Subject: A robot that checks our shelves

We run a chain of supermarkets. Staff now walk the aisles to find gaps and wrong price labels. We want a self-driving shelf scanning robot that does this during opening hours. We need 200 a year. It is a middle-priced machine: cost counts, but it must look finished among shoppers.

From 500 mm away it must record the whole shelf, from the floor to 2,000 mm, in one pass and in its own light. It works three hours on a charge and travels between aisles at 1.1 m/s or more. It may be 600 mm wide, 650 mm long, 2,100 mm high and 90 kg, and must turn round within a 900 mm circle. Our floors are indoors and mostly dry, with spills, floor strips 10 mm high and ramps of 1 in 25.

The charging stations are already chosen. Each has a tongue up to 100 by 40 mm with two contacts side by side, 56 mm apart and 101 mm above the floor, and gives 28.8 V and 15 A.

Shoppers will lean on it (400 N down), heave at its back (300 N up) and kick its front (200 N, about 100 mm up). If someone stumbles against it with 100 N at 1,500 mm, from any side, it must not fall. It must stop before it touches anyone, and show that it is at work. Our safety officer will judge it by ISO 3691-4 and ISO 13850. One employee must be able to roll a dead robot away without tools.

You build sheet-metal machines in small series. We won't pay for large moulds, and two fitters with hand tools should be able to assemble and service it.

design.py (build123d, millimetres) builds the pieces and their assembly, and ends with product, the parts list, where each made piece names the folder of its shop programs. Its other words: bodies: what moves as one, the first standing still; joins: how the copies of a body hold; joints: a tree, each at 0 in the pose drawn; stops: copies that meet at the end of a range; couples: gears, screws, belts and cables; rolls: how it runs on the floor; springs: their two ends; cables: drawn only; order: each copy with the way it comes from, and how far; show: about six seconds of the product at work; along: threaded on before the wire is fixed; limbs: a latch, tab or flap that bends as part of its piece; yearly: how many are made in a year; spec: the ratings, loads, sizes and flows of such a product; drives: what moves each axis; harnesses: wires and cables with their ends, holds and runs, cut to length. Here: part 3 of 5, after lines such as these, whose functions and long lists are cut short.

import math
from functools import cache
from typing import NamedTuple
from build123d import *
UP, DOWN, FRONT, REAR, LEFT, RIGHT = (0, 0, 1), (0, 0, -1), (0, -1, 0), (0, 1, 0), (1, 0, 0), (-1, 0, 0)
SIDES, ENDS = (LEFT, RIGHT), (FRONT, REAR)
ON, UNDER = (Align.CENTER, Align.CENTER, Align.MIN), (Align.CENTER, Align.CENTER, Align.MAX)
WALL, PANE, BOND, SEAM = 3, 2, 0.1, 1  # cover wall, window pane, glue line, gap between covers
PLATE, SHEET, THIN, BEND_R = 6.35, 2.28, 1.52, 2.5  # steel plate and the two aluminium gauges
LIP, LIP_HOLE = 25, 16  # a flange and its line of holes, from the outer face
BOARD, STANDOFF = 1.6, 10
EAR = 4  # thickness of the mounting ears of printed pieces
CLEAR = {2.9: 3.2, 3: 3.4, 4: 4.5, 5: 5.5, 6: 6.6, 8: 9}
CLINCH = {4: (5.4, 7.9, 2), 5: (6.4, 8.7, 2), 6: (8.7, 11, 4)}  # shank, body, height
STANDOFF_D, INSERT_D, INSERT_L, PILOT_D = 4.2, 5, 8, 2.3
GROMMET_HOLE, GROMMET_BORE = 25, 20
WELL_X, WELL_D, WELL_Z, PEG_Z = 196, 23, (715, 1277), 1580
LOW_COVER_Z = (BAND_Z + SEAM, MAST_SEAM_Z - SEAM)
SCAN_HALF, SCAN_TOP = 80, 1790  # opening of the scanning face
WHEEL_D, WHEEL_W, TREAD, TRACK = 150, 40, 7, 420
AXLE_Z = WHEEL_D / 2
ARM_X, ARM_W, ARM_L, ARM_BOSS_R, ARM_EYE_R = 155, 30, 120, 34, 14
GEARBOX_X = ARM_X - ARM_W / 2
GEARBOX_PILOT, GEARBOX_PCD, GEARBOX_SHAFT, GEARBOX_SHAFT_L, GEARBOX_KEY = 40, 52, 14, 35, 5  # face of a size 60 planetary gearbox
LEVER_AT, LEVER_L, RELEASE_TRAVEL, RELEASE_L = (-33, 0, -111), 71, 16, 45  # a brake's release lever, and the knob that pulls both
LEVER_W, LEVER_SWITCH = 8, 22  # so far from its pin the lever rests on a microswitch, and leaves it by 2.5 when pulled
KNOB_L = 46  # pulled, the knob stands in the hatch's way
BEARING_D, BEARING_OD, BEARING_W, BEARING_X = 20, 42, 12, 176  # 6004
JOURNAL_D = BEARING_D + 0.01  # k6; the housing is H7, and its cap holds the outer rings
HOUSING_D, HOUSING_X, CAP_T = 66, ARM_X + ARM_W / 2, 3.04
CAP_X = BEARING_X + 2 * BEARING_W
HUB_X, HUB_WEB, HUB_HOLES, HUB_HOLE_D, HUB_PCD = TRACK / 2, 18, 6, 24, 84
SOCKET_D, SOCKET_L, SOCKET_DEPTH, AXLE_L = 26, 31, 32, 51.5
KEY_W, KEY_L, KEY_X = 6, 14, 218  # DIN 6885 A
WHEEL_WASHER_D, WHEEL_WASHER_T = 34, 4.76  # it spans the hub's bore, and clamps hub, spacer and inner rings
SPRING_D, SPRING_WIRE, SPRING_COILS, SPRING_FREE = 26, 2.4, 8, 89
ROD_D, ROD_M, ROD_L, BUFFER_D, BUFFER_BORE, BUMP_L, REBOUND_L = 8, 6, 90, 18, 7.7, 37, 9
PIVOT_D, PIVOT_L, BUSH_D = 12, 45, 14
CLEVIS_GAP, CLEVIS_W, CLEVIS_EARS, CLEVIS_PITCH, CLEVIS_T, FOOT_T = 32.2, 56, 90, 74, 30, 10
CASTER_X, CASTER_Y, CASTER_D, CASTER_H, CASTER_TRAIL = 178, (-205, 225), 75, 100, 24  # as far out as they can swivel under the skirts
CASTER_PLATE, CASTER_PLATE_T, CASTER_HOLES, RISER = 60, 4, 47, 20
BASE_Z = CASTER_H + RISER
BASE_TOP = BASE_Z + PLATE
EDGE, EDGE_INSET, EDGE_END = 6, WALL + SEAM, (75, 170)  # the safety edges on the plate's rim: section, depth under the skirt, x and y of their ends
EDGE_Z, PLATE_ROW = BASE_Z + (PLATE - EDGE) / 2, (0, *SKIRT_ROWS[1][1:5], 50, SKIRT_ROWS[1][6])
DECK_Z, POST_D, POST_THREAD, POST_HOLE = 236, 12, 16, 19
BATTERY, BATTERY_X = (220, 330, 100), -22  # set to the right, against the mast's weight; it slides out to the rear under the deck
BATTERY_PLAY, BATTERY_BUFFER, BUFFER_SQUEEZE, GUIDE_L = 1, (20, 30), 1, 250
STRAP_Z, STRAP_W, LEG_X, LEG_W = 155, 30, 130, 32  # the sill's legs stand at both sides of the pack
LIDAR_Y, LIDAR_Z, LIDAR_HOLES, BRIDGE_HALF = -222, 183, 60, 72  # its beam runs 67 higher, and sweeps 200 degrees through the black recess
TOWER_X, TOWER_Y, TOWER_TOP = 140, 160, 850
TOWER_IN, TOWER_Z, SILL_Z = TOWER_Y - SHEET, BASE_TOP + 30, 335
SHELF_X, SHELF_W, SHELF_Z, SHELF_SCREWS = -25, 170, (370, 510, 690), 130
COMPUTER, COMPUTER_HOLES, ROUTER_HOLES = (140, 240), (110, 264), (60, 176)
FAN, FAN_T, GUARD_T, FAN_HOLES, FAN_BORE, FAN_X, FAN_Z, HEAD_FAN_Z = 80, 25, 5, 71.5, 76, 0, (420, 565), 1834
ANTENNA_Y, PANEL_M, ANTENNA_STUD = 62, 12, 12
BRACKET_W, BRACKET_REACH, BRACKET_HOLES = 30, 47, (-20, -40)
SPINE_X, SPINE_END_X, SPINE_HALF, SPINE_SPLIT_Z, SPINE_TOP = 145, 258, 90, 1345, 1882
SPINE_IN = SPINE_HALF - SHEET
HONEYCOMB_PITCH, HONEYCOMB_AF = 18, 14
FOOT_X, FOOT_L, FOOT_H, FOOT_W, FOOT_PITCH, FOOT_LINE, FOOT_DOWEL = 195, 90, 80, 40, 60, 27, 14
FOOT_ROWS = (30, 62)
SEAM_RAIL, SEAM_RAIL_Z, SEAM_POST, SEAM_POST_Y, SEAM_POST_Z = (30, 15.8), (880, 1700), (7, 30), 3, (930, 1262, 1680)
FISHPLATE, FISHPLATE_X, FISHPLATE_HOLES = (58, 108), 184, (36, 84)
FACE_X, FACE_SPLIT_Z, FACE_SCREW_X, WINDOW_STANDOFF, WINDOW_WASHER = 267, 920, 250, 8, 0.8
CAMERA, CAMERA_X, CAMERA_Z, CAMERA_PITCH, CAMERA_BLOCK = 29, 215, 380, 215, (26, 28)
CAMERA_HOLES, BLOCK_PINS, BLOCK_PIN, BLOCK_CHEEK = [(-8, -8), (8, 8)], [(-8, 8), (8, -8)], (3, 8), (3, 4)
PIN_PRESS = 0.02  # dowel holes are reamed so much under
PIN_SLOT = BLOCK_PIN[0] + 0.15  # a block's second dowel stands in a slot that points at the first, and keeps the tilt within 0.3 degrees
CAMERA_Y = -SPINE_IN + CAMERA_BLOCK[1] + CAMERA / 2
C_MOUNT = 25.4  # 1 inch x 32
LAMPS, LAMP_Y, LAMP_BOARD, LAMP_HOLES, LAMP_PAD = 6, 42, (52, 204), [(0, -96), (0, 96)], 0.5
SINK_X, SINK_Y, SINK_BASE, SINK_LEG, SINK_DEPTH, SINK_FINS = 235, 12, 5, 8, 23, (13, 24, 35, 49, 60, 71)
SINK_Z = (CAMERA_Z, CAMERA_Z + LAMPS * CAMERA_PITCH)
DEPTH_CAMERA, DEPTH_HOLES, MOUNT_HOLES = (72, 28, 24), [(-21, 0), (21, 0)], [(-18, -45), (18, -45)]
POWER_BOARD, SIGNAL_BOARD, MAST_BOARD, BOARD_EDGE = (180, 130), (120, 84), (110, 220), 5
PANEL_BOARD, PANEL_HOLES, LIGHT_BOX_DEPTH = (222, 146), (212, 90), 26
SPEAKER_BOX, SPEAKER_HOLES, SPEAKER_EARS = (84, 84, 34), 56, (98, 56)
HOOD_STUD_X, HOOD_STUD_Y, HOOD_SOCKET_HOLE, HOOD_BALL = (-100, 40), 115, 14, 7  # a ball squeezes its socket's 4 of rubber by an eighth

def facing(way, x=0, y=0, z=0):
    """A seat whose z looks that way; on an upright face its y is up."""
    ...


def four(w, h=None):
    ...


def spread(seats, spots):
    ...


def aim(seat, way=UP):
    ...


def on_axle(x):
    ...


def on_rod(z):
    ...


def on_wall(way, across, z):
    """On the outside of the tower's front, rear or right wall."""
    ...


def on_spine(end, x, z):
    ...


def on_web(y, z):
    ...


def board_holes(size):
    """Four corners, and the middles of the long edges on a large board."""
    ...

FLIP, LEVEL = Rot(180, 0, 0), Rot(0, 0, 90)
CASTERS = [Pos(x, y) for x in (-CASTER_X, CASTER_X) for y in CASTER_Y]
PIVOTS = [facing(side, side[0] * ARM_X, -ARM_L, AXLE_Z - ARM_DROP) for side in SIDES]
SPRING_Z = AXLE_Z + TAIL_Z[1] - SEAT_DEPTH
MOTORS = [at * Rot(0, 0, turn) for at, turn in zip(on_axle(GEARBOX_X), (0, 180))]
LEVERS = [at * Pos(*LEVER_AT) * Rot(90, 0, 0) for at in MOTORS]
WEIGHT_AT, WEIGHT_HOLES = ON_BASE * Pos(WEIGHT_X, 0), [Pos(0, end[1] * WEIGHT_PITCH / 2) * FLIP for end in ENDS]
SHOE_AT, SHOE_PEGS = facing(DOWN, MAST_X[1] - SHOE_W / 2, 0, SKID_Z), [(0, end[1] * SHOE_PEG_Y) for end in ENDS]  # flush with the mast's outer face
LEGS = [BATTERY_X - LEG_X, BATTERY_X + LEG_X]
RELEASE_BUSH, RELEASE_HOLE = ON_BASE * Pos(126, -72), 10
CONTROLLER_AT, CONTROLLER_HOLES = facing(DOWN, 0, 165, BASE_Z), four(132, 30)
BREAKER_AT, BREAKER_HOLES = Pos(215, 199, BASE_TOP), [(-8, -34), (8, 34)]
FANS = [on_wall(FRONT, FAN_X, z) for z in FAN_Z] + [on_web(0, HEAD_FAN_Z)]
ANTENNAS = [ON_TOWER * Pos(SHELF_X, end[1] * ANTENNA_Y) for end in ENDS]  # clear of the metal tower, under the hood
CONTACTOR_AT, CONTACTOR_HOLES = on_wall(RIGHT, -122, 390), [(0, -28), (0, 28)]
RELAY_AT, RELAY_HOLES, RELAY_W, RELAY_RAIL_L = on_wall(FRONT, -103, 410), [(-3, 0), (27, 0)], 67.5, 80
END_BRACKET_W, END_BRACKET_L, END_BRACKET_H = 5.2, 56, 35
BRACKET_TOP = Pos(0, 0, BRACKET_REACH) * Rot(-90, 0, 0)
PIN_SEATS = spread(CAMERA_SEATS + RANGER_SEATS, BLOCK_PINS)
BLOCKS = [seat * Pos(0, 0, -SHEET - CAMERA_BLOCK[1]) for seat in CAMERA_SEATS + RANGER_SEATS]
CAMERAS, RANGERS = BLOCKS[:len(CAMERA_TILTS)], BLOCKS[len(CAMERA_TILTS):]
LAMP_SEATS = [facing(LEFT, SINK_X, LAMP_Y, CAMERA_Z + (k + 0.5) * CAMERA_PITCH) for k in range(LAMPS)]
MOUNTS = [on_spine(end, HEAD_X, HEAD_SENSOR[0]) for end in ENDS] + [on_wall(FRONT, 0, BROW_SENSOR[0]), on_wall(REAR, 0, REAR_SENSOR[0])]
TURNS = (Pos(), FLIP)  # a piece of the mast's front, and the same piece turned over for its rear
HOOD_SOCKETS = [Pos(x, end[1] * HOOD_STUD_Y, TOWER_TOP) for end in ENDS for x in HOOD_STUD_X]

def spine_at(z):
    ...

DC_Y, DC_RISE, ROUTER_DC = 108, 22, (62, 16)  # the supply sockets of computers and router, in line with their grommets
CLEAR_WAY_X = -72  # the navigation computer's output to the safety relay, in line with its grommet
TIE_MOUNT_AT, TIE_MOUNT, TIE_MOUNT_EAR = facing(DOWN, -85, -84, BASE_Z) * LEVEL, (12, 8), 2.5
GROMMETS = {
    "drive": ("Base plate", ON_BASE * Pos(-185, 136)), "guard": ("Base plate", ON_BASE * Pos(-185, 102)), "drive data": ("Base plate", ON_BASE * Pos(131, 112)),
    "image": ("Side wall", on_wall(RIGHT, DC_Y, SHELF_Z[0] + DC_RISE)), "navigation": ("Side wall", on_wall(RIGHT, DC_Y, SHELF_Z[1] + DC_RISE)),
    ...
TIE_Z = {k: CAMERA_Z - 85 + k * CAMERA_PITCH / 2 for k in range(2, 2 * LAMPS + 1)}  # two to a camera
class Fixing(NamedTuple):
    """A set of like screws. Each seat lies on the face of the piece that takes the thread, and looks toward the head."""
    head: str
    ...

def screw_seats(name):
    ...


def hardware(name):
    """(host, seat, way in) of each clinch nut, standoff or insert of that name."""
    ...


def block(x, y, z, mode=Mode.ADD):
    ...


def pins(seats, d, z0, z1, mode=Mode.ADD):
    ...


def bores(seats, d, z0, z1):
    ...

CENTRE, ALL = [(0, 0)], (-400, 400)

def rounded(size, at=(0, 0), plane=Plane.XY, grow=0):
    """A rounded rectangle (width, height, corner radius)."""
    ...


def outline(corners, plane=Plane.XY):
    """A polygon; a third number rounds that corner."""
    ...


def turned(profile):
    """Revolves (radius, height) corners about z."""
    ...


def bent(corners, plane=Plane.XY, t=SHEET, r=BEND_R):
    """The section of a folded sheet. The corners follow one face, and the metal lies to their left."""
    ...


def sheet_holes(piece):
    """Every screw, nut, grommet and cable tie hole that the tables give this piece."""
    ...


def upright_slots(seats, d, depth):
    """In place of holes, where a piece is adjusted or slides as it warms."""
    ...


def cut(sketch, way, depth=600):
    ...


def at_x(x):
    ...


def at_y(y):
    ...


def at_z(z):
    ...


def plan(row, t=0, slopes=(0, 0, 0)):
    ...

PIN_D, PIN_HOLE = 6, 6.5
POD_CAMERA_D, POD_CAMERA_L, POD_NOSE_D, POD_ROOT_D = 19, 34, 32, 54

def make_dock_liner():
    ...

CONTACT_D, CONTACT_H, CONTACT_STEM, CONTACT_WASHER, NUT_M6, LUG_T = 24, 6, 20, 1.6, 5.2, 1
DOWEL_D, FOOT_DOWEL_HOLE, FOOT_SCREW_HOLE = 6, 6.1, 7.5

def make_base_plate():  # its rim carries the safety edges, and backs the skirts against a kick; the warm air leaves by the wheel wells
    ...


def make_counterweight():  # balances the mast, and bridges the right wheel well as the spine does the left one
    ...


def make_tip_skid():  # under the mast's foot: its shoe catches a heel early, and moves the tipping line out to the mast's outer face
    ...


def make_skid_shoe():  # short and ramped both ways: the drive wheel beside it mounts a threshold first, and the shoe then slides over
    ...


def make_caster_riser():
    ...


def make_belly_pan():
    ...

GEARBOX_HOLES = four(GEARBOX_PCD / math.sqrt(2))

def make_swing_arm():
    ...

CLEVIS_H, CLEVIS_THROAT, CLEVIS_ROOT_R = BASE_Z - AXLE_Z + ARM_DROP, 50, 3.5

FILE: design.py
def clevis_outline():
    """Seen from the front; x runs along the pivot."""
    top, low = CLEVIS_H, -ARM_EYE_R
    half = [(CLEVIS_GAP / 2, CLEVIS_THROAT, 8), (CLEVIS_GAP / 2, low, 1), (CLEVIS_W / 2, low, 1), (CLEVIS_W / 2, top - FOOT_T, CLEVIS_ROOT_R), (CLEVIS_EARS / 2, top - FOOT_T, 1), (CLEVIS_EARS / 2, top, 1)]
    return outline(half + [(-u, v, r) for u, v, r in reversed(half)])


def make_pivot_clevis():
    pivot = [Rot(0, 90, 0)]
    with BuildPart() as clevis:
        extrude(clevis_outline(), CLEVIS_T / 2, both=True)
        bores(pivot, PIVOT_D, 0, CLEVIS_W / 2)
        bores(pivot, 10, -CLEVIS_W / 2, 0)
        bores([Pos(k * CLEVIS_PITCH / 2, 0) * Rot(-90, 0, 0) for k in (-1, 1)], CLEAR[6], 0, BASE_Z)
    return clevis.part


HOUSING_SPIGOT, SPIGOT_D, HOUSING_THROAT = 3, GEARBOX_PILOT - 0.04, 36


def make_bearing_housing():
    top, seat, spigot = CAP_X - HOUSING_X, BEARING_X - HOUSING_X, SPIGOT_D / 2
    r, bore, throat = HOUSING_D / 2, BEARING_OD / 2, HOUSING_THROAT / 2
    with BuildPart() as housing:
        turned([(throat, -HOUSING_SPIGOT), (spigot - 0.5, -HOUSING_SPIGOT), (spigot, 0.5 - HOUSING_SPIGOT), (spigot, 0), (r - 0.5, 0), (r, 0.5), (r, top - 0.5), (r - 0.5, top),
                (bore + 0.5, top), (bore, top - 0.5), (bore, seat), (throat, seat)])
        bores(GEARBOX_HOLES, CLEAR[5], 0, top)
    return housing.part


def make_bearing_cap():
    with BuildPart() as cap:
        Cylinder(HOUSING_D / 2, CAP_T, align=ON)
        bores(CENTRE, HOUSING_THROAT, 0, CAP_T)
        bores(GEARBOX_HOLES, CLEAR[5], 0, CAP_T)
    return cap.part


AXLE_THREAD, AXLE_HOLE, KEY_SEAT = 16, 20, 3.5


def make_axle():
    r, socket, bore = JOURNAL_D / 2, SOCKET_D / 2, GEARBOX_SHAFT / 2
    with BuildPart() as axle:
        turned([(bore + 0.5, -SOCKET_L), (socket - 0.5, -SOCKET_L), (socket, 0.5 - SOCKET_L), (socket, 0), (r, 0), (r, AXLE_L - 0.8), (r - 0.8, AXLE_L), (0, AXLE_L),
                (0, SOCKET_DEPTH - SOCKET_L), (bore, SOCKET_DEPTH - SOCKET_L), (bore, 0.5 - SOCKET_L)])
        bores(CENTRE, 8, AXLE_L - AXLE_THREAD, AXLE_L)
        bores(CENTRE, 6.8, AXLE_L - AXLE_HOLE, AXLE_L)
        for slot in axle_slots():
            cut(slot, REAR)
    return axle.part


def axle_slots():
    """The wheel key's seat, and the open slot for the gearbox shaft's key."""
    with BuildSketch(at_y(BEARING_D / 2 - KEY_SEAT)) as seat:
        with Locations((0, KEY_X - BEARING_X)):
            SlotOverall(KEY_L, KEY_W, rotation=90)
    with BuildSketch(at_y(GEARBOX_SHAFT / 2 - 1)) as slot:
        with Locations((0, -SOCKET_L + 12.5)):
            SlotOverall(32, GEARBOX_KEY, rotation=90)
    return seat.sketch, slot.sketch


def ring(outer, bore, high):
    with BuildPart() as piece:
        Cylinder(outer / 2, high, align=ON)
        bores(CENTRE, bore, 0, high)
    return piece.part


SPACER_BORE, SPACER_L = BEARING_D + 0.1, HUB_X - CAP_X


def make_axle_spacer():
    return ring(SOCKET_D, SPACER_BORE, SPACER_L)


def make_wheel_washer():
    return ring(WHEEL_WASHER_D, CLEAR[8], WHEEL_WASHER_T)

HUB_D, HUB_BORE, HUB_RIM, HUB_KEYWAY = WHEEL_D - 2 * TREAD, JOURNAL_D + 0.03, 5, 12.8
RIM_GROOVES, RIM_GROOVE = (-12, 0, 12), (4, 1.5)  # the tread keys into them: places, width and depth


def make_wheel_hub():
    r, rim, bore, half = HUB_D / 2, HUB_D / 2 - HUB_RIM, HUB_BORE / 2, WHEEL_W / 2
    with BuildPart() as hub:
        turned([(bore + 0.5, 0), (rim - 2, 0), (rim, -2), (rim, -half), (r - 1, -half), (r, 1 - half), (r, half - 1), (r - 1, half), (rim, half), (rim - 2, HUB_WEB),
                (bore + 0.5, HUB_WEB), (bore, HUB_WEB - 0.5), (bore, 0.5)])
        for z in RIM_GROOVES:
            add(Pos(0, 0, z - RIM_GROOVE[0] / 2) * ring(WHEEL_D, HUB_D - 2 * RIM_GROOVE[1], RIM_GROOVE[0]), mode=Mode.SUBTRACT)
        with PolarLocations(HUB_PCD / 2, HUB_HOLES):
            Hole(HUB_HOLE_D / 2)
        block((0, HUB_KEYWAY), (-KEY_W / 2, KEY_W / 2), (0, HUB_WEB), Mode.SUBTRACT)
    return hub.part


def make_tread():  # moulded onto the hub, with draft from the middle
    r, bore, half = WHEEL_D / 2, HUB_D / 2, WHEEL_W / 2
    with BuildPart() as tread:
        turned([(bore, 1 - half), (bore - 1, -half), (r - 0.7, -half, 3), (r, 0), (r - 0.7, half, 3), (bore - 1, half), (bore, half - 1)])
        for z in RIM_GROOVES:
            add(Pos(0, 0, z - RIM_GROOVE[0] / 2) * ring(HUB_D + 2, HUB_D - 2 * RIM_GROOVE[1], RIM_GROOVE[0]))
    return tread.part


def make_drive_spring():
    return ring(SPRING_D, SPRING_D - 2 * SPRING_WIRE, BASE_Z - SPRING_Z)


def make_bump_buffer():
    return ring(BUFFER_D, BUFFER_BORE, BUMP_L)


def make_rebound_buffer():
    return ring(BUFFER_D, BUFFER_BORE, REBOUND_L)


# ================================================================ tower
def end_wall(name, end, low, high):
    """A front or rear sheet with a stiffening lip, and a foot if it stands on the base."""
    with BuildPart() as blank:
        extrude(bent([(2 - TOWER_X, -TOWER_Y), (TOWER_X, -TOWER_Y), (TOWER_X, LIP - TOWER_Y)], at_z(low)), high - low)
        if low == TOWER_Z:
            extrude(bent([(-TOWER_Y, low), (-TOWER_Y, BASE_TOP), (LIP - TOWER_Y - 1, BASE_TOP)], Plane.YZ), 105, both=True)
        if end == REAR:
            mirror(about=Plane.XZ, mode=Mode.REPLACE)
    add(blank.part)
    sheet_holes(name)


def honeycomb(seat, columns, rows):
    with BuildSketch(Plane(seat)) as sketch:
        with HexLocations(HONEYCOMB_PITCH / 2, columns, rows):
            RegularPolygon(HONEYCOMB_AF / 2, 6, major_radius=False)
    extrude(sketch.sketch, -SHEET, mode=Mode.SUBTRACT)


def make_front_wall():
    with BuildPart() as wall:
        end_wall("Front wall", FRONT, TOWER_Z, TOWER_TOP)
        with BuildSketch(*[Plane(seat) for seat in FANS[:2]]) as grille:  # keeps fingers from the fans' backs
            for y in range(-30, 31, 10):
                with Locations((0, y)):
                    SlotOverall(round(math.sqrt(FAN_BORE ** 2 - 4 * y ** 2)), 7.5)
        extrude(grille.sketch, -SHEET, mode=Mode.SUBTRACT)
    return wall.part


BATTERY_PLUG = (40, 72)  # the pack's socket, across and up from the middle of its foot


def make_rear_wall():  # goes on when the tower is wired, and comes off alone
    with BuildPart() as wall:
        end_wall("Rear wall", REAR, SILL_Z + SEAM / 2, TOWER_TOP)
        for z in FAN_Z:  # the computers' air passes here, then down beside the tower and out by the wheel wells
            honeycomb(on_wall(REAR, FAN_X, z - 5), 7, 3)
    return wall.part


def make_rear_sill():  # a portal over the battery
    (right, left), half, lintel = LEGS, LEG_W / 2, BASE_TOP + BATTERY[2] + 6
    portal = [(right - half, TOWER_Z), (right + half, TOWER_Z), (right + half, lintel, 4), (left - half, lintel, 4), (left - half, TOWER_Z), (left + half, TOWER_Z),
              (left + half, SILL_Z, 4), (2 - TOWER_X, SILL_Z), (2 - TOWER_X, lintel + 44, 8), (right - half, lintel + 16, 8)]
    with BuildPart() as wall:
        extrude(outline(portal, at_y(TOWER_Y)), SHEET)
        for x in LEGS:
            extrude(bent([(TOWER_Y - LIP - 1, BASE_TOP), (TOWER_Y, BASE_TOP), (TOWER_Y, TOWER_Z)], at_x(x)), half, both=True)
        sheet_holes("Rear sill")
    return wall.part


def make_side_wall():
    lip, low = LIP - TOWER_X, TOWER_Z
    with BuildPart() as wall:
        extrude(bent([(lip, TOWER_IN), (-TOWER_X, TOWER_IN), (-TOWER_X, -TOWER_IN), (lip, -TOWER_IN)], at_z(low)), TOWER_TOP - low)
        block(ALL, (TOWER_IN - 8, TOWER_Y), (low, DECK_Z), Mode.SUBTRACT)  # clears the battery's way out
        sheet_holes("Side wall")
    return wall.part


def tray_section(z=0):
    return bent([(TOWER_IN, z - LIP), (TOWER_IN, z), (-TOWER_IN, z), (-TOWER_IN, z - LIP)], Plane.YZ)


def make_shelf():
    with BuildPart() as shelf:
        extrude(tray_section(), SHELF_W / 2, both=True)
        bores(four(*COMPUTER_HOLES) + four(*ROUTER_HOLES), CLINCH[4][0], -SHEET, 0)
        bores([facing(FRONT, k * SHELF_SCREWS / 2, 0, -LIP_HOLE) for k in (-1, 1)], CLINCH[4][0], -TOWER_Y, TOWER_Y)
        cut(rounded((70, 130, 15)), DOWN)
    return shelf.part


def make_top_plate():
    under = TOWER_TOP - SHEET
    with BuildPart() as plate:
        extrude(tray_section(TOWER_TOP), 78, both=True)
        extrude(rounded((2 * TOWER_X - 8, 2 * TOWER_Y - 24, 6), plane=at_z(under)), SHEET)
        extrude(bent([(100, under), (SPINE_X, under), (SPINE_X, under + LIP)], Plane.XZ), 55, both=True)  # ties the mast to the tower
        sheet_holes("Top plate")
        bores(HOOD_SOCKETS, HOOD_SOCKET_HOLE, -SHEET, 0)
        bores(ANTENNAS, PANEL_M + 0.5, -SHEET, 0)
    return plate.part


def make_cover_bracket():
    with BuildPart() as bracket:
        extrude(bent([(BRACKET_HOLES[1] - 8, 0), (0, 0), (0, BRACKET_REACH + 9)], Plane.YZ), BRACKET_W / 2, both=True)
        fillet([e for e in bracket.edges().filter_by(GeomType.LINE) if abs(e.length - SHEET) < 0.01], 3)
        upright_slots([Pos(0, y) for y in BRACKET_HOLES], CLEAR[4], SHEET)
        bores([BRACKET_TOP], CLINCH[4][0], -SHEET, 0)
    return bracket.part


# ================================================================ mast
def pin_seats(name, k=0):
    """The first or second dowel of each camera block on this spine."""
    return [seat for seat in PIN_SEATS[k::2] if spine_at(seat.position.Z) == name]


def spine(name, low, high):
    extrude(bent([(SPINE_END_X, SPINE_HALF), (SPINE_X, SPINE_HALF), (SPINE_X, -SPINE_HALF), (SPINE_END_X, -SPINE_HALF)], at_z(low)), high - low)
    sheet_holes(name)
    upright_slots([seat * Rot(0, 0, 45) for seat in pin_seats(name, 1)], PIN_SLOT, -SHEET)


def folded_lower_spine():
    with BuildPart() as channel:
        spine("Lower spine", BASE_TOP + 1, SPINE_SPLIT_Z - 0.25)
        honeycomb(on_web(0, 1305), 7, 3)
        for low, high in ((262, 485), (535, 700)):  # the data cables cross to the computers
            extrude(rounded((104, high - low, 15), (-2, (low + high) / 2), at_x(SPINE_X)), SHEET, mode=Mode.SUBTRACT)
    return channel.part


def folded_upper_spine():
    with BuildPart() as channel:
        spine("Upper spine", SPINE_SPLIT_Z + 0.25, SPINE_TOP)
        for k in (10, 11):
            honeycomb(on_web(0, TIE_Z[k] + CAMERA_PITCH / 4), 7, 4)
        bores(FANS[2:], FAN_BORE, -SHEET, 0)
        bores(MOUNTS[:2], 28, -SHEET, 0)
        upright_slots([on_spine(end, WELL_X, PEG_Z) for end in ENDS], PIN_HOLE, -SHEET)
    return channel.part


def reamed(name, folded):
    """The hole for each block's first dowel is reamed after folding."""
    with BuildPart() as channel:
        add(folded)
        bores(pin_seats(name), BLOCK_PIN[0] - PIN_PRESS / 2, -SHEET, 0)
    return channel.part


def make_lower_spine():
    return reamed("Lower spine", folded_lower_spine())


def make_upper_spine():
    return reamed("Upper spine", folded_upper_spine())


FOOT_WALL_HOLES = [(k * FOOT_PITCH / 2, y) for k in (-1, 1) for y in FOOT_ROWS]


def foot_sole(x):
    return [Pos(k * x, FOOT_T, FOOT_LINE) * Rot(-90, 0, 0) for k in (-1, 1)]


def foot_slot():
    """The front foot takes its dowel in the round hole; the rear one takes it here, whatever the spine's width."""
    with BuildSketch(at_y(FOOT_T)) as slot:
        with Locations((-FOOT_DOWEL, FOOT_LINE)):
            SlotCenterToCenter(3, FOOT_DOWEL_HOLE, rotation=90)
    return slot.sketch


def make_mast_foot():  # a length of angle
    with BuildPart() as foot:
        extrude(outline([(0, 0), (FOOT_H, 0), (FOOT_H, FOOT_T), (FOOT_T, FOOT_T), (FOOT_T, FOOT_W), (0, FOOT_W)], Plane.YZ), FOOT_L / 2, both=True)
        bores(FOOT_WALL_HOLES, CLEAR[6], 0, FOOT_T)
        bores(foot_sole(FOOT_PITCH / 2), FOOT_SCREW_HOLE, -FOOT_T, 0)
        bores(foot_sole(FOOT_DOWEL)[1:], FOOT_DOWEL_HOLE, -FOOT_T, 0)
        cut(foot_slot(), FRONT, FOOT_T)
    return foot.part


def make_fishplate():
    with BuildPart() as plate:
        extrude(rounded((*FISHPLATE, 6)), SHEET)
        bores(four(*FISHPLATE_HOLES), CLEAR[5], 0, SHEET)
    return plate.part


def make_seam_rail():  # stands on the spine behind the mast covers' inboard seam; a leg backs the edge of each cover
    (wide, leg), (low, high), x = SEAM_RAIL, SEAM_RAIL_Z, SPINE_X - SEAM_POST[1]
    with BuildPart() as channel:
        extrude(bent([(x - leg, -wide / 2), (x, -wide / 2), (x, wide / 2), (x - leg, wide / 2)], at_z(low), THIN), high - low)
        sheet_holes("Seam rail")
    return channel.part


def face_plate(name, low, high):
    """Closes the spine into a box, and masks all but lenses and lamps."""
    y, lip = SPINE_HALF + THIN, FACE_X - LIP
    with BuildPart() as plate:
        extrude(bent([(lip, -y), (FACE_X, -y), (FACE_X, y), (lip, y)], at_z(low), THIN), high - low)
        eyes = [at.position.Z + (FACE_X - CAMERA_X) * aim(at, LEFT)[2] / aim(at, LEFT)[0] for at in BLOCKS]
        bores([facing(LEFT, FACE_X, CAMERA_Y, z) for z in eyes], 42, -THIN, 0)
        for at in LAMP_SEATS:
            cut(rounded((36, 186, 8), (LAMP_Y, at.position.Z), at_x(FACE_X)), RIGHT, THIN)
        sheet_holes(name)
    return plate.part


def make_lower_face_plate():
    return face_plate("Lower face plate", LOW_COVER_Z[0], FACE_SPLIT_Z - 0.25)


def make_upper_face_plate():
    return face_plate("Upper face plate", FACE_SPLIT_Z + 0.25, SCAN_TOP + 10)


def sink_section():
    with BuildSketch() as sketch:
        add(outline([(SINK_X, SINK_Y), (SINK_X, SPINE_IN), (SINK_X - SINK_DEPTH, SPINE_IN), (SINK_X - SINK_DEPTH, SPINE_IN - SINK_LEG),
                     (SINK_X - SINK_BASE, SPINE_IN - SINK_LEG), (SINK_X - SINK_BASE, SINK_Y)]))
        with Locations(*[(SINK_X, y) for y in SINK_FINS]):
            Rectangle(SINK_DEPTH, 2, align=(Align.MAX, Align.CENTER))
    return sketch.sketch


def make_heat_sink():
    with BuildPart() as sink:
        extrude(Pos(0, 0, SINK_Z[0]) * sink_section(), SINK_Z[1] - SINK_Z[0])
        sheet_holes("Heat sink")
    return sink.part


CAMERA_SLOT, PIN_DEPTH = CAMERA + 0.06, 7


def make_camera_block():  # doweled to the spine; its cheeks clock the camera
    (side, high), (wide, tall) = CAMERA_BLOCK, BLOCK_CHEEK
    with BuildPart() as spacer:
        extrude(rounded((side, CAMERA + 2 * wide, 2), plane=at_z(-tall)), high + tall)
        block(ALL, (-CAMERA_SLOT / 2, CAMERA_SLOT / 2), (-tall, 0), Mode.SUBTRACT)
        bores(CAMERA_HOLES, CLEAR[3], 0, high)
        bores(BLOCK_PINS, BLOCK_PIN[0] - PIN_PRESS, high - PIN_DEPTH, high)
    return spacer.part


def make_thermal_pad():
    with BuildPart() as pad:
        extrude(rounded((*LAMP_BOARD, 2)), LAMP_PAD)
        bores(LAMP_HOLES, 4, 0, LAMP_PAD)
    return pad.part


# ================================================================ circuit boards
BOARD_R, BOARD_HOLE = 2, 3.2
VOLTS, PANEL_NETS = 25.6, ["+5V", "BLUE", "GND", "GREEN", "GND"]
# The sockets of each board: place, turn, and the nets from pin 1 on.
POWER_SOCKETS = {"battery": (-52, -50, 0, ["GND", "+24V"]), "drive": (-14, -50, 0, ["GND", "DRIVE"]), "dock": (62, -50, 0, ["GND", "DOCK"]),
                 "contactor": (56, -6, 90, ["DRIVE", "DRIVE_FEED"]), "image": (-76, 4, 0, ["IMAGE", "GND", "", ""]), "navigation": (-66, 50, 0, ["NAVIGATION", "GND"]),
                 "router": (-42, 50, 0, ["AUX", "GND"]), "signal": (-18, 50, 0, ["SIGNAL", "GND", "DOCKED", "ARMED"]), "mast": (18, 50, 0, ["MAST", "GND"]),
                 "fans": (42, 50, 0, ["AUX", "GND", "AUX", "GND"]), "safety": (68, 50, 0, ["SAFETY", "GND", ""]), "logic": (-33, -50, 0, ["SAFETY", "GND"])}
SIGNAL_SOCKETS = {"supply": (-24, -31, 0, POWER_SOCKETS["signal"][3]), "speaker": (14, -33, 0, ["SPEAKER_P", "SPEAKER_N"]), "band": (-50, -20, 90, ["+5V", "BAND", "GND"]),
                  "rear": (-50, 4, 90, PANEL_NETS), "front": (50, 16, 90, PANEL_NETS), "mast": (-30, 32, 0, ["COMMAND", "STATUS", "SYNC", "GND"]),
                  "usb": (30, 27.5, 90, ["VBUS", "D-", "D+", "GND", "GND"])}
MAST_SOCKETS = {"supply": (16, -96, 0, ["MAST", "GND"]), "link": (-16, -100, 0, SIGNAL_SOCKETS["mast"][3]),
                "lamps": (-26, 100, 180, [f"LAMP{k}_{pole}" for k in range(1, LAMPS + 1) for pole in "AK"]), "fan": (0, 100, 180, ["MAST", "GND"]),
                "triggers": (24, 101.5, 180, [net for k in range(1, len(CAMERAS) + 1) for net in (f"TRIGGER{k}", "GND")])}
PANEL_SOCKETS = {"in": (-60, 0, -90, PANEL_NETS)}
LAMP_SOCKETS = {"in": (-20.5, -30, -90, ["ANODE", "CATHODE"])}


def board(size, holes):
    with BuildPart() as laminate:
        extrude(rounded((*size, BOARD_R)), BOARD)
        bores(holes, BOARD_HOLE, 0, BOARD)
    return laminate.part


def make_power_board():
    return board(POWER_BOARD, board_holes(POWER_BOARD))


def make_signal_board():
    return board(SIGNAL_BOARD, board_holes(SIGNAL_BOARD))


def make_mast_board():
    return board(MAST_BOARD, board_holes(MAST_BOARD))


def make_panel_board():
    return board(PANEL_BOARD, four(*PANEL_HOLES))


def make_lamp_board():
    return board(LAMP_BOARD, LAMP_HOLES)


# ================================================================ bought units
USB_A, USB_C, RJ45 = (13, 6, 12), (9, 3.6, 7), (14, 13.5, 3)  # mouth and drawn depth of a socket


def sockets(ports):
    """Sinks each (seat, size) of a unit's table into its case."""
    for seat, size in ports.values():
        with Locations(seat):
            Box(*size, align=UNDER, mode=Mode.SUBTRACT)


GLAND_R, MOTOR_LEADS = 33, {"power": (REAR, -92), "feedback": (REAR, -122), "safety": (FRONT, -128)}  # along the motor, from the gearbox face


def make_gearmotor():
    with BuildPart() as case:
        turned([(0, -137), (22, -137), (24, -135), (24, -120), (28, -120), (28, -102), (30, -102), (30, -1), (29, 0), (GEARBOX_PILOT / 2 - 0.02, 0),
                (GEARBOX_PILOT / 2 - 0.02, 2.5), (GEARBOX_PILOT / 2 - 0.5, 3), (0, 3)])  # encoders, brake, motor and gearbox
        pins([facing((end[1], 0, 0), 0, 0, z) for end, z in MOTOR_LEADS.values()], 12, 0, GLAND_R)  # glands
        x, z = LEVER_AT[0] - LEVER_SWITCH, LEVER_AT[2] + LEVER_W / 2
        block((x - 5, 0), (-5, 5), (z + 4, z + 14))  # the lever's microswitch, and its plunger
        pins([(x, 0)], 3, z + 0.05, z + 4)
        with Locations(LEVER_AT):  # fork of the brake's release lever
            Box(13, 12, 12)
            with Locations((-1.5, 0)):
                Box(13, 4.1, 12, mode=Mode.SUBTRACT)
            Cylinder(2, 12, rotation=(90, 0, 0))
        bores(CENTRE, GEARBOX_SHAFT + 0.05, -20, 3)
        bores(GEARBOX_HOLES, 5, -10, 0)
    return case.part


def make_brake_lever():
    with BuildPart() as lever:
        with BuildSketch():
            SlotCenterPoint((-LEVER_L / 2, 0), (0, 0), LEVER_W)
        extrude(amount=2, both=True)
        pins([facing(REAR, -LEVER_L)], 10, -5, 5)
        bores([facing(REAR, -LEVER_L)], 2, -5, 5)
        bores(CENTRE, 4.05, -2, 2)
    return lever.part


def make_release_barrel():
    r = PANEL_M / 2
    with BuildPart() as barrel:
        turned([(1, -RELEASE_L), (r - 0.5, -RELEASE_L), (r - 0.5, -14), (r, -14), (r, 0), (10, 0), (10, 3), (3.05, 3), (3.05, RELEASE_TRAVEL - 32), (4.1, RELEASE_TRAVEL - 32), (4.1, -36), (1, -36)])
    return barrel.part


def make_release_knob():
    with BuildPart() as knob:
        turned([(0, -36), (4, -36), (4, -32), (3, -32), (3, KNOB_L - 12), (6, KNOB_L - 8), (13, KNOB_L - 7, 1), (13, KNOB_L, 3), (0, KNOB_L)])
    return knob.part


def make_power_button():
    r = PANEL_M / 2
    with BuildPart() as button:
        turned([(0, -18), (r - 1, -18), (r - 1, -12), (r, -12), (r, 0), (r + 1.5, 0), (r + 1, 2), (r - 1.5, 2), (r - 1.5, 4, 1), (0, 4)])
    return button.part


def make_gearmotor_shaft():
    with BuildPart() as shaft:
        pins(CENTRE, GEARBOX_SHAFT - 0.02, -19.9, GEARBOX_SHAFT_L)
        chamfer(shaft.edges().group_by(Axis.Z)[-1], 0.8)
        with BuildSketch(Plane.XZ):
            with Locations((0, GEARBOX_SHAFT_L - 15)):
                SlotOverall(25, GEARBOX_KEY - 0.02, rotation=90)
        extrude(amount=-9)
    return shaft.part


def make_wheel_key():
    with BuildPart() as key:
        with BuildSketch(at_y(BEARING_D / 2 - KEY_SEAT)):
            SlotOverall(KEY_L - 0.1, KEY_W - 0.01, rotation=90)
        extrude(amount=-KEY_W)
    return key.part


def bearing_ring(outer, bore):
    with BuildPart() as piece:
        add(ring(outer, bore, BEARING_W))
        chamfer(piece.edges().filter_by(GeomType.CIRCLE).filter_by(lambda e: round(2 * e.radius) in (BEARING_D, BEARING_OD)), 0.5)
    return piece.part


def make_bearing_outer():
    return bearing_ring(BEARING_OD, 27.2)


def make_bearing_inner():
    return bearing_ring(27, BEARING_D)


def make_pivot_bush():
    bore, r = PIVOT_D / 2 + 0.02, BUSH_D / 2 + 0.025
    with BuildPart() as bush:
        turned([(bore, 1), (10, 1), (10, 0), (r, 0), (r, -10.5), (r - 0.3, -11), (bore, -11)])
    return bush.part


def make_caster_plate():
    with BuildPart() as plate:
        extrude(rounded((CASTER_PLATE, CASTER_PLATE, 6), plane=at_z(CASTER_H)), -CASTER_PLATE_T)
        pins(CENTRE, 44, 90, CASTER_H)
        pins(CENTRE, 12, 81, 90)
        pins(CENTRE, 20, 79, 81.9)
        bores(four(CASTER_HOLES), CLEAR[6], 90, CASTER_H)
    return plate.part


CASTER_AXLE = facing(LEFT, 0, CASTER_TRAIL, CASTER_D / 2)


def make_caster_fork():
    z, inner, outer, head = CASTER_D / 2, 13.3, 15.3, 3
    with BuildPart() as fork:
        extrude(outline([(-18, 85), (24, 85), (CASTER_TRAIL + 13, z - 10, 8), (CASTER_TRAIL - 8, z - 10, 8)], Plane.YZ), outer, both=True)
        block((-inner, inner), ALL, (0, 82), Mode.SUBTRACT)
        pins(CENTRE, 46, 82, 89.9)
        bores(CENTRE, 12.1, 80, 90)
        pins([CASTER_AXLE], 8, -outer, outer)
        for x in (-outer - head, outer):  # head and nut of the axle bolt
            extrude(CASTER_AXLE * hexagon(13, x), head)
    return fork.part


def make_caster_wheel():
    r = CASTER_D / 2
    half = [(4.05, 13.2), (9, 13.2), (10, 8), (r - 10, 8), (r - 9, 12.5), (r, 12.5, 5)]
    with BuildPart() as wheel:
        turned(half + [(c[0], -c[1], *c[2:]) for c in reversed(half)])
    return wheel.part


def safety_edge(x, y):
    """A switching strip on the base plate's rim. The skirts hang from the deck, and press it when they meet a foot or a leg."""
    with BuildPart() as strip:
        extrude(plan((EDGE_Z, *PLATE_ROW[1:]), EDGE_INSET), EDGE, dir=UP)
        cut(plan(PLATE_ROW, EDGE_INSET + EDGE), UP)
        block(x, y, ALL, Mode.INTERSECT)
    return strip.part


def make_left_safety_edge():
    return safety_edge((EDGE_END[0], 400), (-400, -EDGE_END[1]))


def make_right_safety_edge():
    return safety_edge((-400, -EDGE_END[0]), (-400, -EDGE_END[1]))


def make_rear_safety_edge():
    return safety_edge(ALL, (EDGE_END[1], 400))


BATTERY_PORTS = {"out": (facing(REAR, BATTERY_PLUG[0], BATTERY[1] / 2, BATTERY_PLUG[1]), (37, 17, 3)),
                 "data": (facing(LEFT, BATTERY[0] / 2, 142, 88), USB_C), "switch": (facing(LEFT, BATTERY[0] / 2, 142, 56), (4.4, 7.4, 6))}


def make_battery():
    w, deep, high = BATTERY
    with BuildPart() as pack:
        extrude(rounded((w, deep, 8)), high)
        fillet(pack.edges().group_by(Axis.Z)[-1], 3)
        sockets({**BATTERY_PORTS, "grip": (facing(REAR, -45, deep / 2, BATTERY_PLUG[1]), (90, 22, 14))})
    return pack.part


def make_battery_buffer():
    with BuildPart() as rubber:
        Cylinder(BATTERY_BUFFER[0] / 2, BATTERY_BUFFER[1], align=ON)
        fillet(rubber.edges().group_by(Axis.Z)[-1], 3)
        bores(CENTRE, 5, 0, 8)
    return rubber.part


CONTROLLER_PORTS = {**{f"motor {n}": (facing(REAR, side[0] * 46, 35, 15), (15, 10, 9)) for n, side in enumerate(SIDES, 1)},
                    **{f"feedback {n}": (facing(REAR, side[0] * 18, 35, 15), (17, 7.5, 6)) for n, side in enumerate(SIDES, 1)},
                    "power": (facing(RIGHT, -60, -3, 18), (16, 8.6, 3)), "logic": (facing(RIGHT, -60, -22, 18), (4.4, 7.4, 6)),
                    "guard": (facing(RIGHT, -60, 20, 18), (20, 7.5, 6)), "data": (facing(LEFT, 60, 20, 18), USB_C)}


def make_motor_controller():
    with BuildPart() as unit:
        extrude(rounded((144, 70, 4)), EAR)
        extrude(rounded((120, 70, 4)), 28)
        with Locations((0, 0, 28)), GridLocations(10, 0, 11, 1):
            Box(2, 60, 6, align=ON)
        bores(CONTROLLER_HOLES, CLEAR[4], 0, EAR)
        sockets(CONTROLLER_PORTS)
    return unit.part


BREAKER_STUDS, BREAKER_STUD_L = [(-12, 2, 34), (-12, -18, 34)], 12
STUDS = spread(BREAKER_AT, BREAKER_STUDS)


def make_breaker():
    with BuildPart() as unit:
        extrude(rounded((44, 80, 8)), EAR)
        extrude(rounded((44, 54, 5)), BREAKER_STUDS[0][2])
        pins(BREAKER_STUDS, 6, 0, BREAKER_STUD_L)
        block((-1, 7), (0, 26), (34, 46))  # reset lever, behind the hatch
        bores(BREAKER_HOLES, CLEAR[4], 0, EAR)
    return unit.part


BOOT_D, BOOT_WALL, BOOT_GRIP, BOOT_ROOM = 17, 1.5, 5.6, 8  # it grips the end of an M6 stud, above the room for lug and nut
BOOT_SPOUT_L, BOOT_SPOUT_W = 22, 12


def make_terminal_boot():  # over each stud of the breaker and its lug, which a hand at the hatch could reach
    with BuildPart() as boot:
        Cylinder(BOOT_D / 2, BREAKER_STUD_L + 2 * BOOT_WALL, align=ON)
        fillet(boot.edges().sort_by(Axis.Z)[-1], 3)
        block((-BOOT_SPOUT_L, 0), (-BOOT_SPOUT_W / 2, BOOT_SPOUT_W / 2), (0, BOOT_ROOM + BOOT_WALL))
        block((-BOOT_SPOUT_L, 0), (BOOT_WALL - BOOT_SPOUT_W / 2, BOOT_SPOUT_W / 2 - BOOT_WALL), (0, BOOT_ROOM), Mode.SUBTRACT)
        bores(CENTRE, BOOT_D - 2 * BOOT_WALL, 0, BOOT_ROOM)
        bores(CENTRE, BOOT_GRIP, 0, BREAKER_STUD_L + BOOT_WALL)
    return boot.part


CONTACTOR_STUDS = [(-10, 0, 44), (10, 0, 44)]


def make_contactor():
    with BuildPart() as unit:
        extrude(rounded((20, 68, 8)), EAR)
        pins(CENTRE, 40, 0, CONTACTOR_STUDS[0][2])
        pins(CONTACTOR_STUDS, 5, 0, 9)
        block((-1, 1), (-16, 16), (44, 54))
        bores(CONTACTOR_HOLES, CLEAR[4], 0, EAR)
    return unit.part


def make_din_rail():  # EN 60715, 35 x 7.5
    half = [(-17.5, 6.5), (-13.5, 6.5), (-13.5, 0)]
    with BuildPart() as piece:
        extrude(bent(half + [(-u, v) for u, v in reversed(half)], Plane.YZ, 1, 0.8), RELAY_RAIL_L / 2, both=True)
        bores(RELAY_HOLES, CLEAR[4], 0, 1)
    return piece.part


DIN_FOOT = [(-17, 3), (-17, 6.45), (-17.55, 6.45), (-17.55, 7.5), (17.55, 7.5), (17.55, 6.45), (17, 6.45), (18.5, 3)]  # hook and catch for an EN 60715 rail
RELAY_BASE_X, RELAY_MOTION_X = 8, -22.5  # its base module and its motion module
RELAY_PORTS = {name: (facing(end, RELAY_BASE_X, end[1] * 48, z), (3.81 * poles + 1, 11, 7)) for name, (end, z, poles) in
               {"supply": (REAR, 30, 2), "contactor": (REAR, 60, 5), "drive": (FRONT, 20, 10), "lidar": (FRONT, 42, 8), "button": (FRONT, 64, 4)}.items()}
RELAY_PORTS |= {name: (facing(end, RELAY_MOTION_X, end[1] * 48, z), (3 * pairs + 1.4, 7.4, 6)) for name, (end, z, pairs) in
                {"clear way": (REAR, 64, 1), "encoder 1": (FRONT, 20, 4), "encoder 2": (FRONT, 42, 4), "edges": (FRONT, 64, 3)}.items()}


def make_safety_relay():
    with BuildPart() as unit:
        extrude(outline([(-48, 3), *DIN_FOOT, (48, 3), (48, 74), (34, 74), (34, 92), (-34, 92), (-34, 74), (-48, 74)], Plane.YZ), RELAY_W / 2, both=True)
        sockets(RELAY_PORTS)
    return unit.part


def make_end_bracket():  # one at each side keeps the relay from creeping along its rail
    half = [(END_BRACKET_L / 2, 3), (END_BRACKET_L / 2, 18, 2), (20, END_BRACKET_H, 2)]
    with BuildPart() as unit:
        extrude(outline(DIN_FOOT + half + [(-c[0], *c[1:]) for c in reversed(half)], Plane.YZ), END_BRACKET_W / 2, both=True)
    return unit.part


LIDAR_PORTS = {"data": (facing(LEFT, 40, 0, 20), RJ45)}


def make_lidar():
    with BuildPart() as unit:
        extrude(rounded((80, 80, 8)), 50)
        turned([(0, 50), (29, 50), (35, 84), (35, 95, 4), (0, 95)])
        bores(four(LIDAR_HOLES), 4, 0, 9)
        sockets(LIDAR_PORTS)
    return unit.part


def computer_ports(usb, lan):
    x = COMPUTER[0] / 2
    return {"supply": (facing(RIGHT, -x, DC_Y, DC_RISE), (11, 15.5, 8)),
            **{f"usb {n}": (facing(LEFT, x, y, 24), USB_A) for n, y in enumerate(usb, 1)},
            **{f"lan {n}": (facing(LEFT, x, y, 24), RJ45) for n, y in enumerate(lan, 1)}}


IMAGE_PORTS = computer_ports(range(-80, 61, 20), (104,))
NAVIGATION_PORTS = computer_ports((-64, -44, 4, 24, 44, 64, 84, 104), (-104, -84)) | {
    "usb 9": (facing(LEFT, COMPUTER[0] / 2, 104, 38), USB_A), "clear way": (facing(FRONT, CLEAR_WAY_X - SHELF_X, -COMPUTER[1] / 2, DC_RISE), (4.4, 7.4, 6))}


def computer(high, ports):
    with BuildPart() as unit:
        extrude(rounded((COMPUTER[0], COMPUTER_HOLES[1] + 16, 5)), 2)
        extrude(rounded((*COMPUTER, 4)), high - 14)
        with Locations((0, 0, high - 14)), GridLocations(9, 0, 15, 1):
            Box(2.5, COMPUTER[1], 14, align=ON)
        bores(four(*COMPUTER_HOLES), CLEAR[4], 0, 2)
        sockets(ports)
    return unit.part


def make_image_computer():
    return computer(92, IMAGE_PORTS)


def make_navigation_computer():
    return computer(62, NAVIGATION_PORTS)


ROUTER_PORTS = {"supply": (facing(RIGHT, -48, *ROUTER_DC), (7.4, 7.4, 6)), "lan 1": (facing(LEFT, 48, -62, 16), RJ45), "lan 2": (facing(LEFT, 48, 62, 16), RJ45)}
ROUTER_SMA = [Pos(-25, end[1] * 55, 40) for end in ENDS]


def make_router():
    with BuildPart() as unit:
        extrude(rounded((80, ROUTER_HOLES[1] + 16, 5)), 2)
        extrude(rounded((96, 156, 5)), 32)
        pins(ROUTER_SMA, 6.35, -8, 0)
        bores(ROUTER_SMA, 4.6, -4, 0)
        bores(four(*ROUTER_HOLES), CLEAR[4], 0, 2)
        sockets(ROUTER_PORTS)
    return unit.part


def make_antenna():
    r = PANEL_M / 2
    with BuildPart() as puck:
        turned([(0, -ANTENNA_STUD), (r, -ANTENNA_STUD), (r, 0), (24, 0), (22, 22, 8), (0, 22)])
    return puck.part


def make_fan_guard():
    with BuildPart() as guard:
        extrude(rounded((FAN, FAN, 4)), GUARD_T)
        for d in range(FAN_BORE, 20, -14):
            bores(CENTRE, d, 0, GUARD_T)
            pins(CENTRE, d - 10, GUARD_T - 2, GUARD_T)
        with Locations((0, 0, GUARD_T)), PolarLocations(0, 2, 45, 180):
            Box(FAN, 3, 2, align=UNDER)
        bores(four(FAN_HOLES), CLEAR[4], 0, GUARD_T)
    return guard.part


def make_fan():
    with BuildPart() as fan:
        extrude(rounded((FAN, FAN, 4)), FAN_T)
        bores(CENTRE, FAN_BORE, 0, FAN_T)
        pins(CENTRE, 32, 0, FAN_T - 2)
        with PolarLocations(27, 4, 45):
            Box(26, 3, 3, align=ON)
        with Locations(*[Rot(0, 0, k * 360 / 7) * Pos(24.5, 0, 14) * Rot(40, 0, 0) for k in range(7)]):
            Box(23, 18, 1.2)
        bores(four(FAN_HOLES), CLEAR[4], 0, FAN_T)
    return fan.part

def make_speaker():
    with BuildPart() as unit:
        extrude(rounded((66, 66, 6)), 2)
        turned([(0, -26), (16, -26), (16, -14), (29, -2), (29, 0), (0, 0)])
        revolve(outline([(0, -3), (8, -6), (28, 2), (0, 2)], Plane.XZ), Axis.Z, mode=Mode.SUBTRACT)
        bores(four(SPEAKER_HOLES), CLEAR[2.9], 0, 2)
    return unit.part


CAMERA_PORTS = {"data": (facing(RIGHT, -CAMERA / 2, 0, -19), USB_C), "trigger": (facing(RIGHT, -CAMERA / 2, 0, -6), (5, 4.5, 3))}


def make_shelf_camera():
    with BuildPart() as unit:
        Box(CAMERA, CAMERA, CAMERA, align=UNDER)
        chamfer(unit.edges().filter_by(Axis.X), 1)
        bores([facing(LEFT, CAMERA / 2, 0, -CAMERA / 2)], C_MOUNT, -4.5, 0)
        bores(CAMERA_HOLES, 3, -6, 0)
        sockets(CAMERA_PORTS)
    return unit.part


def make_laser_ranger():
    with BuildPart() as unit:
        block((-CAMERA / 2, 44), (-CAMERA / 2, CAMERA / 2), (-CAMERA, 0))
        chamfer(unit.edges().filter_by(Axis.X), 2)
        bores([facing(LEFT, 44, y, -CAMERA / 2) for y in (-6.5, 6.5)], 11, -3, 0)
        bores(CAMERA_HOLES, 3, -6, 0)
        sockets({"data": CAMERA_PORTS["data"]})
    return unit.part


def lens(d, length):
    r = d / 2
    with BuildPart() as barrel:
        turned([(0, -4), (C_MOUNT / 2, -4), (C_MOUNT / 2, 0), (14, 0), (14, 6), (r, 6), (r, 12), (14, 12), (14, 14), (r, 14), (r, length), (r - 2, length), (r - 3, length - 3), (0, length - 1.5)])
    return barrel.part


def make_shelf_lens():
    return lens(30, 28)


def make_wide_lens():
    return lens(38, 33)


def make_zoom_lens():
    return lens(33, 34)


DEPTH_PORTS = {"data": (FLIP, USB_C)}


def make_depth_camera():
    w, h, deep = DEPTH_CAMERA
    with BuildPart() as unit:
        extrude(rounded((w, h, 10)), deep)
        bores([(-19, 0), (0, 0), (19, 0)], 11, deep - 1.5, deep)
        bores(DEPTH_HOLES, 3, 0, 6)
        sockets(DEPTH_PORTS)
    return unit.part


def make_head_depth_camera():
    deep = 20
    with BuildPart() as unit:
        extrude(rounded((52, 88, 6), (0, 20)), deep)
        for y in (-2, 48):  # one optic above the other, both looking the same way
            cut(rounded((28, 14, 4), (0, y), at_z(deep - 1.5)), UP)
        bores(DEPTH_HOLES, 3, 0, 6)
        sockets(DEPTH_PORTS)
    return unit.part


def make_pod_camera():
    r = POD_CAMERA_D / 2
    with BuildPart() as unit:
        turned([(0, -POD_CAMERA_L), (r - 1, -POD_CAMERA_L), (r, 1 - POD_CAMERA_L), (r, 0), (r + 2, 0), (r + 2, 3), (6, 3), (4, 5), (0, 5.5)])
    return unit.part


STOP_PORTS = {"contacts": (Pos(0, 0, -40) * FLIP, (7.4, 7.4, 6))}


def make_stop_button():
    with BuildPart() as unit:
        turned([(0, -40), (10, -40), (10, -16), (11, -15), (11, 0), (14.5, 0), (14.5, 3), (11, 4), (11, 10), (20, 12), (20, 17, 2), (0, 19.5)])
        block((-1, 1), (-4, 4), (15, 20), Mode.SUBTRACT)  # keyhole
        block((-1.5, 1.5), (10, 12.7), (-4, 0))  # lug against turning
        sockets(STOP_PORTS)
    return unit.part


def make_stop_nut():
    with BuildPart() as nut:
        add(ring(30, 22, 6))
        with PolarLocations(16, 12):
            Hole(2)
    return nut.part


def make_lamp_lens():
    with BuildPart() as optic:
        extrude(outline([(-9, 0), (9, 0), (15, 22, 3), (-15, 22, 3)], Plane.XZ), 90, both=True)
        extrude(rounded((12, LAMP_BOARD[1] - 2, 3)), 3)
        block((-6, 6), (-87, 87), (0, 6), Mode.SUBTRACT)
        bores(LAMP_HOLES, BOARD_HOLE, 0, 3)
    return optic.part


def grommet(hole, bore, t):
    r, lip, bead = hole / 2, hole / 2 + 2.5, hole / 2 + 0.9
    with BuildPart() as rubber:
        turned([(bore / 2, 2, 0.8), (lip, 2, 1), (lip, 0), (r, 0), (r, -t), (bead, -t), (bead, -t - 0.8), (r - 0.3, -t - 2.5), (bore / 2, -t - 2.5, 0.8)])
    return rubber.part


def make_grommet():
    return grommet(GROMMET_HOLE, GROMMET_BORE, SHEET)


def make_plate_grommet():
    return grommet(GROMMET_HOLE, GROMMET_BORE, PLATE)


def make_release_bush():
    return grommet(RELEASE_HOLE, 6, PLATE)


def make_tie_mount():
    side, high = TIE_MOUNT
    with BuildPart() as saddle:
        extrude(rounded((2 * side, side, 2), (side / 2, 0)), TIE_MOUNT_EAR)
        extrude(rounded((side, side, 2)), high)
        block(ALL, (-2.6, 2.6), (high - 4.5, high - 2), Mode.SUBTRACT)
        bores([(side, 0)], CLEAR[4], 0, TIE_MOUNT_EAR)
    return saddle.part


def make_hood_socket():
    return grommet(HOOD_SOCKET_HOLE, 6, SHEET)


# ---------------------------------------------------------------- standard parts
CAP_HEADS = {3: (5.5, 2.5), 4: (7, 3), 5: (8.5, 4), 6: (10, 5), 8: (13, 6)}  # head, key
BUTTON_HEADS = {3: (5.7, 2), 4: (7.6, 2.5), 5: (9.5, 3), 6: (10.5, 4)}


def hexagon(af, z):
    with BuildSketch(at_z(z)) as sketch:
        RegularPolygon(af / 2, 6, major_radius=False)
    return sketch.sketch


def shank(d, length):
    return [(0, -length), (0.4 * d, -length), (d / 2, 0.1 * d - length), (d / 2, 0)]


def make_screw(head, d, length):
    with BuildPart() as screw:
        if head == "Cap":
            across, key = CAP_HEADS[d]
            turned(shank(d, length) + [(across / 2, 0), (across / 2, 0.9 * d), (0.45 * across, d), (0, d)])
            cut(hexagon(key, 0.45 * d), UP)
        elif head == "Button":
            across, key = BUTTON_HEADS[d]
            turned(shank(d, length) + [(across / 2, 0), (across / 2, 0.1 * d), (0.4 * across, 0.35 * d), (0.65 * key, 0.55 * d), (0, 0.55 * d)])
            cut(hexagon(key, 0.2 * d), UP)
        else:
            turned([(0, -length), (0.3, -length), (d / 2, 2.3 - length), (d / 2, 0), (2.75, 0), (2.75, 1.4), (1.8, 2.4), (0, 2.4)])
            with Locations((0, 0, 1.1)), PolarLocations(0, 2, angular_range=180):
                Box(3, 0.7, 2, align=ON, mode=Mode.SUBTRACT)
    return screw.part


def shoulder_screw(d, length, thread, thread_l, head, head_h):  # ISO 7379
    r = d / 2 - 0.015
    with BuildPart() as screw:
        turned(shank(thread, length + thread_l)[:3] + [(thread / 2, -length), (r, -length), (r, 0), (head / 2, 0), (head / 2, head_h, 0.6), (0, head_h)])
        cut(hexagon(d / 2, head_h / 2), UP)
    return screw.part


PIVOT_THREAD, ROD_THREAD = 16, 11


def make_pivot_screw():
    return shoulder_screw(PIVOT_D, PIVOT_L, 10, PIVOT_THREAD, 18, 9)


def make_spring_rod():
    return shoulder_screw(ROD_D, ROD_L, ROD_M, ROD_THREAD, 13, 5.5)


ROD_WASHER = 1.6


def make_rod_washer():
    return ring(16, 8.4, ROD_WASHER)


def dowel(d, length):  # ISO 2338
    with BuildPart() as pin:
        Cylinder(d / 2, length, align=ON)
        chamfer(pin.edges().filter_by(GeomType.CIRCLE), d / 10)
    return pin.part


def make_dowel():
    return dowel(DOWEL_D, 16)


def make_block_pin():
    return dowel(*BLOCK_PIN)


def make_window_washer():
    return ring(9, 3.2, WINDOW_WASHER)


def make_contact_washer():
    return ring(18, 6.4, CONTACT_WASHER)


def make_nut(d, across, high, collar=0):
    with BuildPart() as nut:
        extrude(hexagon(across, 0), high)
        pins(CENTRE, across - 1, 0, high + collar)
        bores(CENTRE, d, 0, high + collar)
    return nut.part


def make_clinch_nut(d):
    hole, body, high = CLINCH[d]
    with BuildPart() as nut:
        turned([(d / 2, -0.9), (hole / 2, -0.9), (hole / 2, 0), (body / 2, 0), (body / 2, high), (d / 2, high)])
    return nut.part


def make_standoff(length):
    return ring(STANDOFF_D, 3, length)


POST_ENDS, SEAM_POST_THREAD = [FLIP, Pos(0, 0, SEAM_POST[1])], 10


def make_seam_post():
    with BuildPart() as post:
        extrude(hexagon(SEAM_POST[0], 0), SEAM_POST[1])
        bores(POST_ENDS, 4, -SEAM_POST_THREAD, 0)
    return post.part


def make_insert():
    with BuildPart() as insert:
        turned([(2, 0), (INSERT_D / 2, 0), (INSERT_D / 2, -INSERT_L), (2, -INSERT_L)])
    return insert.part


def copies(piece, seats):
    return [seat * piece for seat in seats]


def screws(head, d, length):
    return copies(make_screw(head, d, length), screw_seats(Fixing(head, d, length, [], 0, "").screw))


def pressed(piece, name):
    return [seat * piece for _, seat, _ in hardware(name)]


SHEET_GROMMETS = [g for g in GROMMETS.values() if g[0] != "Base plate"]
PLATE_GROMMETS = [g for g in GROMMETS.values() if g[0] == "Base plate"]
BEARINGS = [at * Pos(0, 0, k * BEARING_W) for at in on_axle(BEARING_X) for k in (0, 1)]
ROD_Z = BASE_Z - ROD_L

if __name__ == "__main__":
    assembly = Compound(children=[
        make_base_plate(),  # Base plate-1
        make_left_safety_edge(),  # Left safety edge-1
        make_right_safety_edge(),  # Right safety edge-1
        make_rear_safety_edge(),  # Rear safety edge-1
        WEIGHT_AT * make_counterweight(),  # Counterweight-1
        make_tip_skid(),  # Tip skid-1
        SHOE_AT * make_skid_shoe(),  # Skid shoe-1
        *copies(make_caster_riser(), [at * Pos(0, 0, CASTER_H) for at in CASTERS]),  # Caster riser
        *copies(make_caster_plate(), CASTERS),  # Caster plate
        *copies(make_caster_fork(), CASTERS),  # Caster fork
        *copies(make_caster_wheel(), [at * CASTER_AXLE for at in CASTERS]),  # Caster wheel
        *copies(make_pivot_clevis(), [at * Rot(0, -90, 0) for at in PIVOTS]),  # Pivot clevis
        *copies(make_pivot_screw(), [at * Pos(0, 0, PIVOT_L - CLEVIS_GAP / 2) for at in PIVOTS]),  # Pivot screw
        *copies(make_pivot_bush(), [at * turn * Pos(0, 0, ARM_W / 2) for at in PIVOTS for turn in TURNS]),  # Pivot bush
        *copies(make_swing_arm(), [facing(LEFT, side[0] * ARM_X, 0, AXLE_Z) for side in SIDES]),  # Swing arm
        *copies(make_gearmotor(), MOTORS),  # Gearmotor
        *copies(make_gearmotor_shaft(), on_axle(GEARBOX_X)),  # Gearmotor shaft
        *copies(make_brake_lever(), LEVERS),  # Brake lever
        *copies(make_bearing_housing(), on_axle(HOUSING_X)),  # Bearing housing
        *copies(make_bearing_outer(), BEARINGS),  # Bearing outer ring
        *copies(make_bearing_inner(), BEARINGS),  # Bearing inner ring
        *copies(make_bearing_cap(), on_axle(CAP_X)),  # Bearing cap
        *copies(make_axle(), on_axle(BEARING_X)),  # Axle
        *copies(make_axle_spacer(), on_axle(CAP_X)),  # Axle spacer
        *copies(make_wheel_key(), on_axle(KEY_X)),  # Wheel key
        *copies(make_wheel_hub(), [at * LEVEL for at in on_axle(HUB_X)]),  # Wheel hub
        *copies(make_tread(), on_axle(HUB_X)),  # Tread
        *copies(make_wheel_washer(), on_axle(HUB_X + HUB_WEB)),  # Wheel washer
        *copies(make_drive_spring(), on_rod(SPRING_Z)),  # Drive spring
        *copies(make_bump_buffer(), on_rod(BASE_Z - BUMP_L)),  # Bump buffer
        *copies(make_rebound_buffer(), on_rod(ROD_Z + ROD_WASHER)),  # Rebound buffer
        *copies(make_rod_washer(), on_rod(ROD_Z)),  # Rod washer
        *copies(make_spring_rod(), [at * FLIP for at in on_rod(ROD_Z)]),  # Guide rod
        *copies(make_nut(ROD_M, 10, 3), on_rod(BASE_TOP)),  # Rod lock nut
        CONTROLLER_AT * make_motor_controller(),  # Motor controller-1
        make_belly_pan(),  # Belly pan-1
        BREAKER_AT * make_breaker(),  # Breaker-1
        *copies(make_terminal_boot(), STUDS),  # Terminal boot
        make_dock_liner(),  # Dock liner-1
